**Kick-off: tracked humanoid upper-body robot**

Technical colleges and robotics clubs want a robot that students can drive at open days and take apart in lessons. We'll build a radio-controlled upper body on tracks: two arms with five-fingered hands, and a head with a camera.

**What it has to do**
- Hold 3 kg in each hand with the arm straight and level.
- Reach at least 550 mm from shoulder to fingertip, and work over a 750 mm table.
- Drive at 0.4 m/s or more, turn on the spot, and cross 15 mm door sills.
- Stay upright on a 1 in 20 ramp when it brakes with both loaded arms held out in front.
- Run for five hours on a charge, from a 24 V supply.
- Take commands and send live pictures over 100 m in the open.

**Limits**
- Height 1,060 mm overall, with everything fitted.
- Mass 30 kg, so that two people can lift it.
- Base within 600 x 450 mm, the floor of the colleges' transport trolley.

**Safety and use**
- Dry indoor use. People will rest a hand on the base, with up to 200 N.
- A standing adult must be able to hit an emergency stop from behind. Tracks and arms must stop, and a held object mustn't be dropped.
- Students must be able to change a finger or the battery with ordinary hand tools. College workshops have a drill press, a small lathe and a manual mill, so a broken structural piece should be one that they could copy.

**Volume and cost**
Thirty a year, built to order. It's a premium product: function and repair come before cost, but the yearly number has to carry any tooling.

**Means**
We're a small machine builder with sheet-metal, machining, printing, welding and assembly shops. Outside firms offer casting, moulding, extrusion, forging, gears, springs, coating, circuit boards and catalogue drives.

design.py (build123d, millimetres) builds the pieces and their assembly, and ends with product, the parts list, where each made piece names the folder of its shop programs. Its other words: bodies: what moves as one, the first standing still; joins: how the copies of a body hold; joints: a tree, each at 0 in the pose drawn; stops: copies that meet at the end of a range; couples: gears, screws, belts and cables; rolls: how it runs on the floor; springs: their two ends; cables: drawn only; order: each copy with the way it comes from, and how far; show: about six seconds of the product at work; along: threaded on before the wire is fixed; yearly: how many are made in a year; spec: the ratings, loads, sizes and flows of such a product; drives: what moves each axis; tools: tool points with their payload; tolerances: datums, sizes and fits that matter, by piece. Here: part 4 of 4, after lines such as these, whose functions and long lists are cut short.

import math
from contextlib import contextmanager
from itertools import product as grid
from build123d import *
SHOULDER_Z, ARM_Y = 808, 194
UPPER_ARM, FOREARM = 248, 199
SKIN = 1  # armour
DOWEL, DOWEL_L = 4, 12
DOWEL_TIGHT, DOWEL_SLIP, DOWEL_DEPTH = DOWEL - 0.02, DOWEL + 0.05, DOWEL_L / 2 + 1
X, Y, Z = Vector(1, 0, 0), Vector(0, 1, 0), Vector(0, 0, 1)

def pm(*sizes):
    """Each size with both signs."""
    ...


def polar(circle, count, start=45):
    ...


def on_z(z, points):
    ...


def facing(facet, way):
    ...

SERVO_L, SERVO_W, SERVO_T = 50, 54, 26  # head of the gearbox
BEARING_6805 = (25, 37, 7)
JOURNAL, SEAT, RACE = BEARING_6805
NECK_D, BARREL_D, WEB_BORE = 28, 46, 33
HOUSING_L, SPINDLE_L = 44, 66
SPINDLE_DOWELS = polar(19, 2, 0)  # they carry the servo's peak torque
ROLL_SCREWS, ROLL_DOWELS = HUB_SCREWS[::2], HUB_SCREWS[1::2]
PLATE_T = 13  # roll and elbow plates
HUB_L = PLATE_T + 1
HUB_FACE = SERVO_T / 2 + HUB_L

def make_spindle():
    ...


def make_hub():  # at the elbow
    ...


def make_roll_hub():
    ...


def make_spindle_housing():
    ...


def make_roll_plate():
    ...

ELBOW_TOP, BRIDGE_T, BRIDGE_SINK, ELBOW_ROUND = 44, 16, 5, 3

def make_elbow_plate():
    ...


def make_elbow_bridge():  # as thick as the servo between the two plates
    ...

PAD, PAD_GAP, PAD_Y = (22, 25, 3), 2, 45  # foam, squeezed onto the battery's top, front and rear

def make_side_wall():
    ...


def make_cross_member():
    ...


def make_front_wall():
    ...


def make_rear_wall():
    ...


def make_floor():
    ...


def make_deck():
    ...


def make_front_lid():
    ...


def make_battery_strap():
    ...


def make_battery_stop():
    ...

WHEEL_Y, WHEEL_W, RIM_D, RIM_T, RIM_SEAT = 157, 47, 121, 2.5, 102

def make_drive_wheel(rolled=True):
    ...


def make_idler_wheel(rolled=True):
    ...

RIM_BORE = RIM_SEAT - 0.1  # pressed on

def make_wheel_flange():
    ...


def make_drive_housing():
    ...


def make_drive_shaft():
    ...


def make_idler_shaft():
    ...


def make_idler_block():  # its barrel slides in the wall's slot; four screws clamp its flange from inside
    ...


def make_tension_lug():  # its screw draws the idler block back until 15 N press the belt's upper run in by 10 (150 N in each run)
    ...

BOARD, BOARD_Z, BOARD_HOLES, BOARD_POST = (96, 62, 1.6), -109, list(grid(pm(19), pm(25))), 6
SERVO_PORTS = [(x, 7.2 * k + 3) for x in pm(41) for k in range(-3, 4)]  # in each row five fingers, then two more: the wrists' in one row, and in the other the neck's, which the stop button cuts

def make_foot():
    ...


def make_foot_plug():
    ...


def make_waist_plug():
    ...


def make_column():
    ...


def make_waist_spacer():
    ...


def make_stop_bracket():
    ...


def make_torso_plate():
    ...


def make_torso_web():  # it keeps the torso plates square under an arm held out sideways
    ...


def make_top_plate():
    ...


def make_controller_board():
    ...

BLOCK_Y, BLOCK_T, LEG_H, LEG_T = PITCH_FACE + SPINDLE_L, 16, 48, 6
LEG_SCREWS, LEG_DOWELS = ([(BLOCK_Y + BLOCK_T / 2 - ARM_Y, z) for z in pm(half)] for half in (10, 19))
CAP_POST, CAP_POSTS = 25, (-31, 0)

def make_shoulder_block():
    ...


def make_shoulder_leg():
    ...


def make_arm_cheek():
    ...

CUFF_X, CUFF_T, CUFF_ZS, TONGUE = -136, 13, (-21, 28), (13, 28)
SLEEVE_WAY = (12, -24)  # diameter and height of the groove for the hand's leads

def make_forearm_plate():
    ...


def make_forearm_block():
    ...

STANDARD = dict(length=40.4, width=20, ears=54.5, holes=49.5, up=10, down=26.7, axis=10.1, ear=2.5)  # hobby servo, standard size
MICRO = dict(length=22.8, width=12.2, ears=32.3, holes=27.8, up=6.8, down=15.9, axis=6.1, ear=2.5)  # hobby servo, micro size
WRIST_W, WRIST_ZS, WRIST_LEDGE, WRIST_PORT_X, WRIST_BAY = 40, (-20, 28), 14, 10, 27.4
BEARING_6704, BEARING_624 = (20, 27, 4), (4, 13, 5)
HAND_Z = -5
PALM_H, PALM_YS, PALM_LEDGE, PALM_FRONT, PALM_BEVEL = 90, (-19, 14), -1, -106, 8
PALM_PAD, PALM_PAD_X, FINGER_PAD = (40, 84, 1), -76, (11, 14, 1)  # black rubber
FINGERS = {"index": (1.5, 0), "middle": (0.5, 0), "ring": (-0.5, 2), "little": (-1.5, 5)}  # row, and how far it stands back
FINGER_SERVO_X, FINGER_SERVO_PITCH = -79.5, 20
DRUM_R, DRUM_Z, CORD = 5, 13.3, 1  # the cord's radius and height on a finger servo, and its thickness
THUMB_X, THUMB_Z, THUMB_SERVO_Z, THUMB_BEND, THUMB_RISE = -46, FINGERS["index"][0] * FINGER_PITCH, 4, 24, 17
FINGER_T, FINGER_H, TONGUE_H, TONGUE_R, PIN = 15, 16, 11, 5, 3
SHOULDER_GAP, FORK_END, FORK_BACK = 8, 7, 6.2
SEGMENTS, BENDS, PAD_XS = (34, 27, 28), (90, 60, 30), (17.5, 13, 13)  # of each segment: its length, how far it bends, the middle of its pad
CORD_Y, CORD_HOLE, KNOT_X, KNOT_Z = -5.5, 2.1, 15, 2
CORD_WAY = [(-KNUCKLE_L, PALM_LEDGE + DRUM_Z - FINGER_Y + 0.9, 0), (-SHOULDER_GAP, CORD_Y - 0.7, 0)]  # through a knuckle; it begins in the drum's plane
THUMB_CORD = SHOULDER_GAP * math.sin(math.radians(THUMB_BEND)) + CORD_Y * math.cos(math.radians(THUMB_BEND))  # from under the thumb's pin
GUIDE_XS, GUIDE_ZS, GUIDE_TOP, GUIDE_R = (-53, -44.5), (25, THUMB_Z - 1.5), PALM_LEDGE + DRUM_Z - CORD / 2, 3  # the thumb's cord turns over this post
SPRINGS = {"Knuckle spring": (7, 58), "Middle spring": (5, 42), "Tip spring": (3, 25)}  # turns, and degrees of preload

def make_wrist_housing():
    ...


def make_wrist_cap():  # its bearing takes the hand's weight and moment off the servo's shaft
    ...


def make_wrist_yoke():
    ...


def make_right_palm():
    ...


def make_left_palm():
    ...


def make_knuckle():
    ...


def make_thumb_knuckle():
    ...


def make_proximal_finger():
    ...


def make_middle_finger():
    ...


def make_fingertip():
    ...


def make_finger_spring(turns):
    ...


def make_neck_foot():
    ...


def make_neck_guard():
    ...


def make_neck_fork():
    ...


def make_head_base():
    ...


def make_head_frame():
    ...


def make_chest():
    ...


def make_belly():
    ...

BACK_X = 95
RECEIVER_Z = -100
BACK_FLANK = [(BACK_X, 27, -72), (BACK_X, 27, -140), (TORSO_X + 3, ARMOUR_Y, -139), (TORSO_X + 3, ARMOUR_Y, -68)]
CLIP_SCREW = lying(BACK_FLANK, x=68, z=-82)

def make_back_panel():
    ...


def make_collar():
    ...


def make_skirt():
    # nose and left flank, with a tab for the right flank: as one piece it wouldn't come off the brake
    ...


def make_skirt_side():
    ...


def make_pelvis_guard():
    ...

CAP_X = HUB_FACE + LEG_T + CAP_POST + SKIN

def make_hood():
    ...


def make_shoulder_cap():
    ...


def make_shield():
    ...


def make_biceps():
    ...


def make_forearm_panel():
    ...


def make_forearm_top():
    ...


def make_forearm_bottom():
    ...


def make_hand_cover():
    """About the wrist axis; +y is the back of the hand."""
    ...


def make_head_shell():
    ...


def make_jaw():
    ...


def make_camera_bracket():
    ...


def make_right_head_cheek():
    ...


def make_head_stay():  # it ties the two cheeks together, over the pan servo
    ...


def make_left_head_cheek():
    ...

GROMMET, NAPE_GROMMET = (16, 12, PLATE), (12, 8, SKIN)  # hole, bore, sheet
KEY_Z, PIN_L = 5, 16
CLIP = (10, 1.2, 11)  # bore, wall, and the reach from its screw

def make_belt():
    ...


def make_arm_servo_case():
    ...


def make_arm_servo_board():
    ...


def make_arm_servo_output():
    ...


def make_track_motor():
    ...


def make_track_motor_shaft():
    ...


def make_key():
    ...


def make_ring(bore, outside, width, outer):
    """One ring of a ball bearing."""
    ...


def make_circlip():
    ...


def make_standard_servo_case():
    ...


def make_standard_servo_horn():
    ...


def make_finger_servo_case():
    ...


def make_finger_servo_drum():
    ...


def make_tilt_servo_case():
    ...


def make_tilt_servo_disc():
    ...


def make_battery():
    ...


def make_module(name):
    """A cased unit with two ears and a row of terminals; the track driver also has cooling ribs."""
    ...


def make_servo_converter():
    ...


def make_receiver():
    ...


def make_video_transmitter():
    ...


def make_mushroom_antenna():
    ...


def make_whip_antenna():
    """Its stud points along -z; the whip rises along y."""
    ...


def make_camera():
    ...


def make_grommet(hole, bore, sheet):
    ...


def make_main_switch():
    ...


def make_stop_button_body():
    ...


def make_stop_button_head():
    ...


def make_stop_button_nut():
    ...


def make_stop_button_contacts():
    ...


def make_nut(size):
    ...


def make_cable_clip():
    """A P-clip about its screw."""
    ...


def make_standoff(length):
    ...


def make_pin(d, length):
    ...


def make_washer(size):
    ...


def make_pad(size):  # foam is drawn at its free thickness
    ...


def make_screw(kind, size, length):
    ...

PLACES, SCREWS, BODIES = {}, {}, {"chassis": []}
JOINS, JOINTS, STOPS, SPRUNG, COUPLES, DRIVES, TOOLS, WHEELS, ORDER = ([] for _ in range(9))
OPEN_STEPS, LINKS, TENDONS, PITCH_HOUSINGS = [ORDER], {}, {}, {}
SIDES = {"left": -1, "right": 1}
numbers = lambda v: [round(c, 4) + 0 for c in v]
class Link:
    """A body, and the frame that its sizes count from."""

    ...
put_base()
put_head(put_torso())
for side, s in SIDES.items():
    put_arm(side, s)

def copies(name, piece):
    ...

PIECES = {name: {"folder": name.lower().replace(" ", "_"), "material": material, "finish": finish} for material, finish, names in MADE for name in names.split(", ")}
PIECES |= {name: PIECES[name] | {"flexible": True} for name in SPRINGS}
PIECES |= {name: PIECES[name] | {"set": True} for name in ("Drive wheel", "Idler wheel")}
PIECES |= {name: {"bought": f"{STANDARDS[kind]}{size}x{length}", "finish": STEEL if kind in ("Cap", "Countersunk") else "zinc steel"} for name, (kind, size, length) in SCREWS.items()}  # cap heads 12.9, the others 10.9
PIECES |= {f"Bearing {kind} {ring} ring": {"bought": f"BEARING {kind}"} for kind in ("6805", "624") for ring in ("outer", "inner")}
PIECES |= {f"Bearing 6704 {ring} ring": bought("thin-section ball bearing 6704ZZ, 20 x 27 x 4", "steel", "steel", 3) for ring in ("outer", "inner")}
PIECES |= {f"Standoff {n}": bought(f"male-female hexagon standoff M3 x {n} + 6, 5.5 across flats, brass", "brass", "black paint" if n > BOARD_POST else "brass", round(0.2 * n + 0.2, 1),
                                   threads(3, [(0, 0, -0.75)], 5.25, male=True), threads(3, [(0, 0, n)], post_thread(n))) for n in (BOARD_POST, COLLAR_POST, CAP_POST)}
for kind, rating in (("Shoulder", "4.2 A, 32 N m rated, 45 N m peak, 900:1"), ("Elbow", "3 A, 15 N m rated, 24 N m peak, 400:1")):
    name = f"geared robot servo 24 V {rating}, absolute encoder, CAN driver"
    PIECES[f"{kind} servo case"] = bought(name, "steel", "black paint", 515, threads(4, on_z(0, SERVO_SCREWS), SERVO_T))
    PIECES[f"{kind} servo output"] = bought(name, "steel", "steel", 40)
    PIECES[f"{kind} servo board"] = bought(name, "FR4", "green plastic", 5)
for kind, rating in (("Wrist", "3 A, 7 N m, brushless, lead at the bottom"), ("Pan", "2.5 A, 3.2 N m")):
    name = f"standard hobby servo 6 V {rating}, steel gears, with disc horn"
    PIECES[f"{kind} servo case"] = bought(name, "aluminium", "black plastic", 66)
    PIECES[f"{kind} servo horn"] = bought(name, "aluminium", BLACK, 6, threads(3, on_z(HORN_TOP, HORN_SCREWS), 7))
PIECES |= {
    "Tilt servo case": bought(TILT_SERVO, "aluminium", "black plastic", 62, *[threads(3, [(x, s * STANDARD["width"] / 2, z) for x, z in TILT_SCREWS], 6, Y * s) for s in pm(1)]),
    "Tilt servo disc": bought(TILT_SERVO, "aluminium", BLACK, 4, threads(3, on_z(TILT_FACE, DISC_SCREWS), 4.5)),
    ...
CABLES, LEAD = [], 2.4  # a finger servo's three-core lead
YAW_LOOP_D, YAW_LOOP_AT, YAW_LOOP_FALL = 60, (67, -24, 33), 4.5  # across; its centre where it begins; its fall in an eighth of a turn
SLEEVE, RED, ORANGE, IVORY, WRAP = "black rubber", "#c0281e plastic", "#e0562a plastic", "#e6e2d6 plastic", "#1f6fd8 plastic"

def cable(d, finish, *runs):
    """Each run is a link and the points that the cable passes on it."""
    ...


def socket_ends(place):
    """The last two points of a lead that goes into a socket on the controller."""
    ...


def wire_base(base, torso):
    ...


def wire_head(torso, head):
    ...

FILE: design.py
def wire_arm(torso, side, s):
    arm, elbow, forearm = (LINKS[f"{side} {name}"] for name in ("upper arm", "elbow", "forearm"))
    wrist = forearm.at((-FOREARM, 0, 0))
    hand = wrist.turned(f"{side} hand").at((0, 0, HAND_Z))
    on = lambda link, *points: (link, *((x, s * y, z) for x, y, z in points))
    source = [(24, 33, -122), (41, 36, -112)] if s > 0 else [(24, -30, -122), (42, -10, -129), (47, 22, -120)]
    out = facing(BACK_FLANK, Y)
    clip = Vector(CLIP_SCREW) + Z.cross(out) * CLIP[2] - out * (SKIN + CLIP[1] + CLIP[0] / 2)
    ports = SERVO_PORTS[7:12] + SERVO_PORTS[6:7] if s > 0 else SERVO_PORTS[:6]  # five fingers and the wrist
    for k, (u, v) in enumerate(ports):
        cable(LEAD if k < 5 else 3, (ORANGE, RED)[k % 2], (torso, *socket_ends((u, v))[::-1], (u * 0.7, -4 + 2 * k, BOARD_Z - v * 0.8), (22, 23, -114 if s > 0 else -124)))
    cable(10, SLEEVE, on(torso, *source, clip - Z * 8, clip + Z * 8, (52, 47, -50), (62, 76, -40), (74, 116, -62), (80, 134, -120), (78, 146, -170), (74, 172, -184)),
          on(arm, (72, 2, -160), (66, 3, -118), (42, 0, -90), (4, 0, -71.5)))
    cable(18, SLEEVE, on(torso, (74, 116, -62), (80, 134, -120), (78, 146, -170)))  # tape round the loop
    for tie in ([(78.6, 129, -101), (79, 130, -104)], [(80, 134, -119), (80.1, 134.8, -122)]):
        cable(20, SLEEVE, on(torso, *tie))
    cable(4, SLEEVE, (torso, (-10, 34, -89), (-22, 26, -72), (-27, 20, -48), (-18, 20, -27)) if s > 0 else (torso, (10, 23, -96), (12, 4, -92), (10, -12, -82), (6, -16, -70.5)))
    cable(4, SLEEVE, on(arm, (0, 10, -69), (0, 12, -90), (0, 6, -112)))
    wrap = on(arm, (39, 11, -177), (41, 11, -188), (46, 10, -198))
    coil = [Vector(YAW_LOOP_AT) + (u, -v, -YAW_LOOP_FALL * k) for k, (u, v) in enumerate(polar(YAW_LOOP_D, 8, -90)[:7])]
    cable(10, SLEEVE, on(arm, (SERVO_L / 2, 11, -117), (34, 11, -127), (41, 11, -148)), wrap, on(elbow, *coil, (39, -SERVO_T / 2, 3)))
    cable(12, WRAP, wrap)
    cable(15, SLEEVE, on(elbow, *coil[:5]))  # tape round the loop
    cuff, port = SLEEVE_WAY[1] + 1, (WRIST_PORT_X + 10, 0, WRIST_LEDGE - STANDARD["down"])
    sag = on(wrist, (50, 0, -29), (40, 0, -38), (28, 0, -39), (21, 0, -30))
    cable(9, SLEEVE, on(elbow, (31, 22, -14), (30, 34, -24), (16, 42, -30)),
          on(forearm, (-8, 34, -38), (-26, 16, -40), (-40, 8, -30), (-48, 0, -4), (-66, -4, 12), (-84, -4, -4), (-94, -2, -22), (-108, 0, -27), (CUFF_X + CUFF_T, 0, cuff), (CUFF_X - TONGUE[0], 0, cuff)),
          sag, on(wrist, (port[0], 0, WRIST_ZS[0] + 2)))
    cable(13, SLEEVE, sag)  # tape round the plugs
    cable(3, ORANGE, on(wrist, (port[0], 0, WRIST_ZS[0] + 2), port))
    for k, name in enumerate(("little", "ring", "middle", "index", "thumb")):
        root, *segments = TENDONS[f"{side} {name}"]
        v, flank = 2 * (k % 3 - 1), (STANDARD["width"] + WRIST_BAY) / 4
        if k < 3:
            start = on(wrist, (port[0] - 3, v + 3, WRIST_ZS[0] + 2), (port[0] - 4, v + 9, -24), (8, 20 + v, -33), (-14, 27, -34 + v)), on(hand, (-36, 20, -30 + v))
        else:
            start = on(wrist, (port[0] + v, 4, WRIST_ZS[0] + 2), (port[0] + v, flank, -15), (port[0] + v, flank, 6), (10, flank, 18 + v), (0, flank + 2, 18 + v), (-8, 22, 19 + v), (-20, 27, 20 + v)), on(hand, (-36, 20, 22 + v))
        if name == "thumb":
            x, beside = THUMB_X + THUMB_CORD, THUMB_X + MICRO["width"] / 2
            end = on(hand, (-40, 13, 12), (beside + 1.6, 2, 0), (beside, -8, -4))
            cord = [on(hand, (THUMB_X - DRUM_R, PALM_LEDGE + DRUM_Z, THUMB_SERVO_Z), (x, PALM_LEDGE + DRUM_Z, GUIDE_ZS[1] - GUIDE_R), (x, GUIDE_TOP - 0.5, GUIDE_ZS[1] - 0.5),
                       (x, GUIDE_TOP - GUIDE_R, GUIDE_ZS[1] + CORD / 2), (x, PALM_LEDGE, THUMB_Z - 0.5), (x, PALM_YS[0], THUMB_Z)), (root, (-SHOULDER_GAP, CORD_Y, 0))]
        else:
            row = FINGERS[name][0] * FINGER_SERVO_PITCH
            inward = -math.copysign(1, row)
            end = on(hand, (-50, 19, row * 0.8 - 2), (-62, 12, row + inward * 8), (-67, 0, row + inward * 8), (-68, -9, row + inward * MICRO["width"] / 2))
            cord = [on(hand, (FINGER_SERVO_X, PALM_LEDGE + DRUM_Z, row - inward * DRUM_R)), (root, *CORD_WAY)]
        cable(LEAD, (ORANGE, RED)[k % 2], *start, end)
        runs = [(link, (FORK_END, CORD_Y, 0), (length - SHOULDER_GAP, CORD_Y, 0)) for link, length in zip(segments, SEGMENTS[:2])]
        back = (FINGER_T + CORD) / 2
        loop = [(KNOT_X, y, z) for y, z in ((-3, -KNOT_Z), (back - 1, -KNOT_Z), (back, 0), (back - 1, KNOT_Z), (-3, KNOT_Z))]
        cable(CORD, IVORY, (LINKS[f"{side} {name} drum"], (0, 0, DRUM_Z)), *cord, *runs, (segments[2], (FORK_END, CORD_Y, -KNOT_Z), (KNOT_X - 2, CORD_Y, -KNOT_Z), *loop))  # braided polyethylene


TORSO = Link("chassis", Pos(0, 0, SHOULDER_Z))
wire_base(LINKS["chassis"], TORSO)
wire_head(TORSO, LINKS["head"])
cable(2, SLEEVE, (LINKS["right shoulder"], (CAP_X + 19, CAP_POSTS[0], -4), (CAP_X + 19, CAP_POSTS[0] - 2, -45)),
      (TORSO, (84, 146, -110), (90, 112, -104), (88, 74, -62), (76, 44, -54), (68, 22, -72), (BACK_X - 13, 10, RECEIVER_Z + 8)))
for side, s in SIDES.items():
    wire_arm(TORSO, side, s)

if __name__ == "__main__":
    assembly = Compound(children=[
        *copies("Floor", make_floor()),  # Floor
        *copies("Cross member", make_cross_member()),  # Cross member
        *copies("Side wall", make_side_wall()),  # Side wall
        *copies("Drive housing", make_drive_housing()),  # Drive housing
        *copies("Bearing 6805 outer ring", make_ring(*BEARING_6805, outer=True)),  # Bearing 6805 outer ring
        *copies("Bearing 6805 inner ring", make_ring(*BEARING_6805, outer=False)),  # Bearing 6805 inner ring
        *copies("Drive shaft", make_drive_shaft()),  # Drive shaft
        *copies("Circlip 25", make_circlip()),  # Circlip 25
        *copies("Track motor", make_track_motor()),  # Track motor
        *copies("Track motor shaft", make_track_motor_shaft()),  # Track motor shaft
        *copies("Key", make_key()),  # Key
        *copies("Idler block", make_idler_block()),  # Idler block
        *copies("Idler shaft", make_idler_shaft()),  # Idler shaft
        *copies("Washer M5", make_washer(5)),  # Washer M5
        *copies("Tension lug", make_tension_lug()),  # Tension lug
        *copies("Stop bracket", make_stop_bracket()),  # Stop bracket
        *copies("Stop button body", make_stop_button_body()),  # Stop button body
        *copies("Stop button head", make_stop_button_head()),  # Stop button head
        *copies("Stop button nut", make_stop_button_nut()),  # Stop button nut
        *copies("Stop button contacts", make_stop_button_contacts()),  # Stop button contacts
        *copies("Front wall", make_front_wall()),  # Front wall
        *copies("Rear wall", make_rear_wall()),  # Rear wall
        *copies("Drive wheel", make_drive_wheel()),  # Drive wheel
        *copies("Wheel flange", make_wheel_flange()),  # Wheel flange
        *copies("Idler wheel", make_idler_wheel()),  # Idler wheel
        *copies("Washer", make_washer(6)),  # Washer
        *copies("Track belt", make_belt()),  # Track belt
        *copies("Track driver", make_module("Track driver")),  # Track driver
        *copies("Contactor", make_module("Contactor")),  # Contactor
        *copies("Fuse holder", make_module("Fuse holder")),  # Fuse holder
        *copies("Safety relay", make_module("Safety relay")),  # Safety relay
        *copies("Brake resistor", make_module("Brake resistor")),  # Brake resistor
        *copies("Battery", make_battery()),  # Battery
        *copies("Battery strap", make_battery_strap()),  # Battery strap
        *copies("Battery stop", make_battery_stop()),  # Battery stop
        *copies("Battery pad", make_pad(PAD)),  # Battery pad
        *copies("Deck", make_deck()),  # Deck
        *copies("Grommet", make_grommet(*GROMMET)),  # Grommet
        *copies("Main switch", make_main_switch()),  # Main switch
        *copies("Front lid", make_front_lid()),  # Front lid
        *copies("Foot", make_foot()),  # Foot
        *copies("Foot plug", make_foot_plug()),  # Foot plug
        *copies("Column", make_column()),  # Column
        *copies("Column grommet", make_grommet(*GROMMET)),  # Column grommet
        *copies("Waist plug", make_waist_plug()),  # Waist plug
        *copies("Waist spacer", make_waist_spacer()),  # Waist spacer
        *copies("Torso plate", make_torso_plate()),  # Torso plate
        *copies("Torso web", make_torso_web()),  # Torso web
        *copies("Spindle housing", make_spindle_housing()),  # Spindle housing
        *copies("Spindle", make_spindle()),  # Spindle
        *copies("Dowel", make_pin(DOWEL, DOWEL_L)),  # Dowel
        *copies("Shoulder servo case", make_arm_servo_case()),  # Shoulder servo case
        *copies("Shoulder servo output", make_arm_servo_output()),  # Shoulder servo output
        *copies("Shoulder servo board", make_arm_servo_board()),  # Shoulder servo board
        *copies("Standoff 6", make_standoff(6)),  # Standoff 6
        *copies("Controller board", make_controller_board()),  # Controller board
        *copies("Servo converter", make_servo_converter()),  # Servo converter
        *copies("Top plate", make_top_plate()),  # Top plate
        *copies("Skirt", make_skirt()),  # Skirt
        *copies("Skirt side", make_skirt_side()),  # Skirt side
        *copies("Pelvis guard", make_pelvis_guard()),  # Pelvis guard
        *copies("Belly", make_belly()),  # Belly
        *copies("Back panel", make_back_panel()),  # Back panel
        *copies("Receiver", make_receiver()),  # Receiver
        *copies("Cable clip", make_cable_clip()),  # Cable clip
        *copies("Nut M3", make_nut(3)),  # Nut M3
        *copies("Chest", make_chest()),  # Chest
        *copies("Tilt servo disc", make_tilt_servo_disc()),  # Tilt servo disc
        *copies("Tilt servo case", make_tilt_servo_case()),  # Tilt servo case
        *copies("Neck foot", make_neck_foot()),  # Neck foot
        *copies("Standoff 12", make_standoff(12)),  # Standoff 12
        *copies("Collar", make_collar()),  # Collar
        *copies("Nape grommet", make_grommet(*NAPE_GROMMET)),  # Nape grommet
        *copies("Neck guard", make_neck_guard()),  # Neck guard
        *copies("Head base", make_head_base()),  # Head base
        *copies("Bearing 6704 outer ring", make_ring(*BEARING_6704, outer=True)),  # Bearing 6704 outer ring
        *copies("Bearing 6704 inner ring", make_ring(*BEARING_6704, outer=False)),  # Bearing 6704 inner ring
        *copies("Pan servo case", make_standard_servo_case()),  # Pan servo case
        *copies("Pan servo horn", make_standard_servo_horn()),  # Pan servo horn
        *copies("Neck fork", make_neck_fork()),  # Neck fork
        *copies("Head frame", make_head_frame()),  # Head frame
        *copies("Left head cheek", make_left_head_cheek()),  # Left head cheek
        *copies("Right head cheek", make_right_head_cheek()),  # Right head cheek
        *copies("Head stay", make_head_stay()),  # Head stay
        *copies("Video transmitter", make_video_transmitter()),  # Video transmitter
        *copies("Head shell", make_head_shell()),  # Head shell
        *copies("Camera bracket", make_camera_bracket()),  # Camera bracket
        *copies("Camera", make_camera()),  # Camera
        *copies("Jaw", make_jaw()),  # Jaw
        *copies("Mushroom antenna", make_mushroom_antenna()),  # Mushroom antenna
        *copies("Shoulder block", make_shoulder_block()),  # Shoulder block
        *copies("Hood", make_hood()),  # Hood
        *copies("Roll plate", make_roll_plate()),  # Roll plate
        *copies("Roll hub", make_roll_hub()),  # Roll hub
        *copies("Elbow servo case", make_arm_servo_case()),  # Elbow servo case
        *copies("Elbow servo output", make_arm_servo_output()),  # Elbow servo output
        *copies("Elbow servo board", make_arm_servo_board()),  # Elbow servo board
        *copies("Arm cheek", make_arm_cheek()),  # Arm cheek
        *copies("Biceps", make_biceps()),  # Biceps
        *copies("Shield", make_shield()),  # Shield
        *copies("Elbow bridge", make_elbow_bridge()),  # Elbow bridge
        *copies("Elbow plate", make_elbow_plate()),  # Elbow plate
        *copies("Hub", make_hub()),  # Hub
        *copies("Forearm plate", make_forearm_plate()),  # Forearm plate
        *copies("Forearm block", make_forearm_block()),  # Forearm block
        *copies("Forearm bottom", make_forearm_bottom()),  # Forearm bottom
        *copies("Forearm panel", make_forearm_panel()),  # Forearm panel
        *copies("Forearm top", make_forearm_top()),  # Forearm top
        *copies("Wrist housing", make_wrist_housing()),  # Wrist housing
        *copies("Wrist cap", make_wrist_cap()),  # Wrist cap
        *copies("Wrist servo case", make_standard_servo_case()),  # Wrist servo case
        *copies("Wrist servo horn", make_standard_servo_horn()),  # Wrist servo horn
        *copies("Left palm", make_left_palm()),  # Left palm
        *copies("Wrist yoke", make_wrist_yoke()),  # Wrist yoke
        *copies("Finger servo case", make_finger_servo_case()),  # Finger servo case
        *copies("Finger servo drum", make_finger_servo_drum()),  # Finger servo drum
        *copies("Knuckle", make_knuckle()),  # Knuckle
        *copies("Thumb knuckle", make_thumb_knuckle()),  # Thumb knuckle
        *copies("Knuckle spring", make_finger_spring(SPRINGS["Knuckle spring"][0])),  # Knuckle spring
        *copies("Middle spring", make_finger_spring(SPRINGS["Middle spring"][0])),  # Middle spring
        *copies("Tip spring", make_finger_spring(SPRINGS["Tip spring"][0])),  # Tip spring
        *copies("Proximal finger", make_proximal_finger()),  # Proximal finger
        *copies("Finger pin", make_pin(PIN, PIN_L)),  # Finger pin
        *copies("Middle finger", make_middle_finger()),  # Middle finger
        *copies("Fingertip", make_fingertip()),  # Fingertip
        *copies("Finger pad", make_pad(FINGER_PAD)),  # Finger pad
        *copies("Palm pad", make_pad(PALM_PAD)),  # Palm pad
        *copies("Hand cover", make_hand_cover()),  # Hand cover
        *copies("Bearing 624 outer ring", make_ring(*BEARING_624, outer=True)),  # Bearing 624 outer ring
        *copies("Bearing 624 inner ring", make_ring(*BEARING_624, outer=False)),  # Bearing 624 inner ring
        *copies("Shoulder leg", make_shoulder_leg()),  # Shoulder leg
        *copies("Standoff 25", make_standoff(25)),  # Standoff 25
        *copies("Shoulder cap", make_shoulder_cap()),  # Shoulder cap
        *copies("Right palm", make_right_palm()),  # Right palm
        *copies("Whip antenna", make_whip_antenna()),  # Whip antenna
        *copies("Button screw M3x5, thread lock", make_screw("Button", 3, 5)),  # Button screw M3x5, thread lock
        *copies("Button screw M3x6, thread lock", make_screw("Button", 3, 6)),  # Button screw M3x6, thread lock
        *copies("Button screw M3x6", make_screw("Button", 3, 6)),  # Button screw M3x6
        *copies("Button screw M3x8, thread lock", make_screw("Button", 3, 8)),  # Button screw M3x8, thread lock
        *copies("Button screw M3x10, thread lock", make_screw("Button", 3, 10)),  # Button screw M3x10, thread lock
        *copies("Button screw M3x12, thread lock", make_screw("Button", 3, 12)),  # Button screw M3x12, thread lock
        *copies("Button screw M3x25, thread lock", make_screw("Button", 3, 25)),  # Button screw M3x25, thread lock
        *copies("Button screw M4x6, thread lock", make_screw("Button", 4, 6)),  # Button screw M4x6, thread lock
        *copies("Button screw M4x10, thread lock", make_screw("Button", 4, 10)),  # Button screw M4x10, thread lock
        *copies("Button screw M4x12, thread lock", make_screw("Button", 4, 12)),  # Button screw M4x12, thread lock
        *copies("Button screw M4x16, thread lock", make_screw("Button", 4, 16)),  # Button screw M4x16, thread lock
        *copies("Button screw M5x10, thread lock", make_screw("Button", 5, 10)),  # Button screw M5x10, thread lock
        *copies("Button screw M5x16, thread lock", make_screw("Button", 5, 16)),  # Button screw M5x16, thread lock
        *copies("Button screw M5x25, thread lock", make_screw("Button", 5, 25)),  # Button screw M5x25, thread lock
        *copies("Cap screw M3x8, thread lock", make_screw("Cap", 3, 8)),  # Cap screw M3x8, thread lock
        *copies("Cap screw M4x12, thread lock", make_screw("Cap", 4, 12)),  # Cap screw M4x12, thread lock
        *copies("Cap screw M4x16, thread lock", make_screw("Cap", 4, 16)),  # Cap screw M4x16, thread lock
        *copies("Cap screw M4x25, thread lock", make_screw("Cap", 4, 25)),  # Cap screw M4x25, thread lock
        *copies("Cap screw M5x10, thread lock", make_screw("Cap", 5, 10)),  # Cap screw M5x10, thread lock
        *copies("Cap screw M5x20, thread lock", make_screw("Cap", 5, 20)),  # Cap screw M5x20, thread lock
        *copies("Cap screw M6x16, thread lock", make_screw("Cap", 6, 16)),  # Cap screw M6x16, thread lock
        *copies("Cap screw M6x20, thread lock", make_screw("Cap", 6, 20)),  # Cap screw M6x20, thread lock
        *copies("Cap screw M6x25, thread lock", make_screw("Cap", 6, 25)),  # Cap screw M6x25, thread lock
        *copies("Countersunk screw M5x40, thread lock", make_screw("Countersunk", 5, 40)),  # Countersunk screw M5x40, thread lock
        *copies("Pan screw M2x4", make_screw("Pan", 2, 4)),  # Pan screw M2x4
        *copies("Pan screw M2x6", make_screw("Pan", 2, 6)),  # Pan screw M2x6
        *copies("Tapping screw 2.2x6.5", make_screw("Tapping", 2.2, 6.5)),  # Tapping screw 2.2x6.5
    ])

BOTH = lambda **angles: {f"{side} {joint.replace('_', ' ')}": angle for side in SIDES for joint, angle in angles.items()}
FITS = lambda size, *places: [{"at": [d / 2, 0, z], "size": size} for d, z in places]
JIGGED = lambda places: [{"at": numbers(p), "position": 0.05} for p in places]  # dowel holes
JOURNAL_FIT, RIM_FIT = FITS("js6", (JOURNAL, PLATE_T - RACE / 2)), [-0.012, 0.012]
SPINDLE_FACE = JIGGED(on_z(-DOWEL_DEPTH / 2, SPINDLE_DOWELS))
TOLERANCES = {piece: {"features": features} for piece, features in {
    "Spindle": JOURNAL_FIT + JIGGED(on_z(SPINDLE_L - DOWEL_DEPTH / 2, SPINDLE_DOWELS)),
    "Roll hub": JOURNAL_FIT + JIGGED(on_z(HUB_L / 2, ROLL_DOWELS)),
    "Shoulder leg": JIGGED(on_z(LEG_T / 2, ROLL_DOWELS + LEG_DOWELS)),
    "Shoulder block": SPINDLE_FACE + JIGGED((x, z, -BLOCK_T / 2) for x in pm(HUB_FACE - DOWEL_DEPTH / 2) for _, z in LEG_DOWELS),
    "Elbow bridge": SPINDLE_FACE + [{"at": [0, y, -BRIDGE_T / 2], "place": 0.02} for y in pm(SERVO_T / 2)],
    **dict.fromkeys(("Drive shaft", "Idler shaft", "Hub"), JOURNAL_FIT),
    **dict.fromkeys(("Roll plate", "Elbow plate"), FITS("H8", (WEB_BORE, 1))),
    **dict.fromkeys(("Drive wheel", "Idler wheel"), FITS(RIM_FIT, *[(RIM_SEAT, z) for z in (RIM_T - 1, WHEEL_W + 1 - RIM_T)])),
    "Wheel flange": FITS(RIM_FIT, (RIM_BORE, RIM_T / 2)),
}.items()}
GRIP = lambda share: BOTH(**{name: 70 * share for name in FINGERS}, thumb=15 * share)
product = {
    "name": "Tracked humanoid robot",
    "yearly": 30,
    "pieces": PIECES,
    "bodies": BODIES,
    "joins": JOINS,
    "joints": JOINTS,  # each range is the controller's, with the other joints at 0; it must also keep the hands off the column and each other
    "stops": STOPS,
    "springs": SPRUNG,
    "couples": COUPLES,
    "rolls": {"along": [-1, 0, 0], "wheels": WHEELS},
    "drives": DRIVES,
    # 3 kg hang across the curled fingers, whose hinges bear them. By friction alone a hand holds a 65 mm bottle of 1.5 kg at rated torque, and of 3 kg for seconds.
    "tools": TOOLS,
    "cables": CABLES,
    "tolerances": {**TOLERANCES, "together": [["Torso plate", "Waist spacer"]]},  # their dowel holes are reamed in pairs
    "order": ORDER,  # cables and cords go in before the cover that hides them
    "show": [
        {"move": {"roll": 300, "neck pan": 40}, "seconds": 1.5},
        {"move": {"neck pan": 0, "neck tilt": -20, **BOTH(shoulder_pitch=50, shoulder_roll=15, elbow=-45, wrist=-20)}, "seconds": 1.5},
        {"move": {**BOTH(arm_yaw=15, wrist=15), **GRIP(1)}, "seconds": 1},
        {"move": {"neck tilt": 15, **BOTH(shoulder_pitch=70, shoulder_roll=45, arm_yaw=-40, elbow=10)}, "seconds": 1.5},
        {"move": {"roll": 0, "neck tilt": 0, **BOTH(shoulder_pitch=0, shoulder_roll=0, arm_yaw=0, elbow=0, wrist=0), **GRIP(0)}, "seconds": 2},
    ],
    "spec": {"grams": 30000, "size": [None, None, 1060], "volts": 24, "run_hours": 5},
}
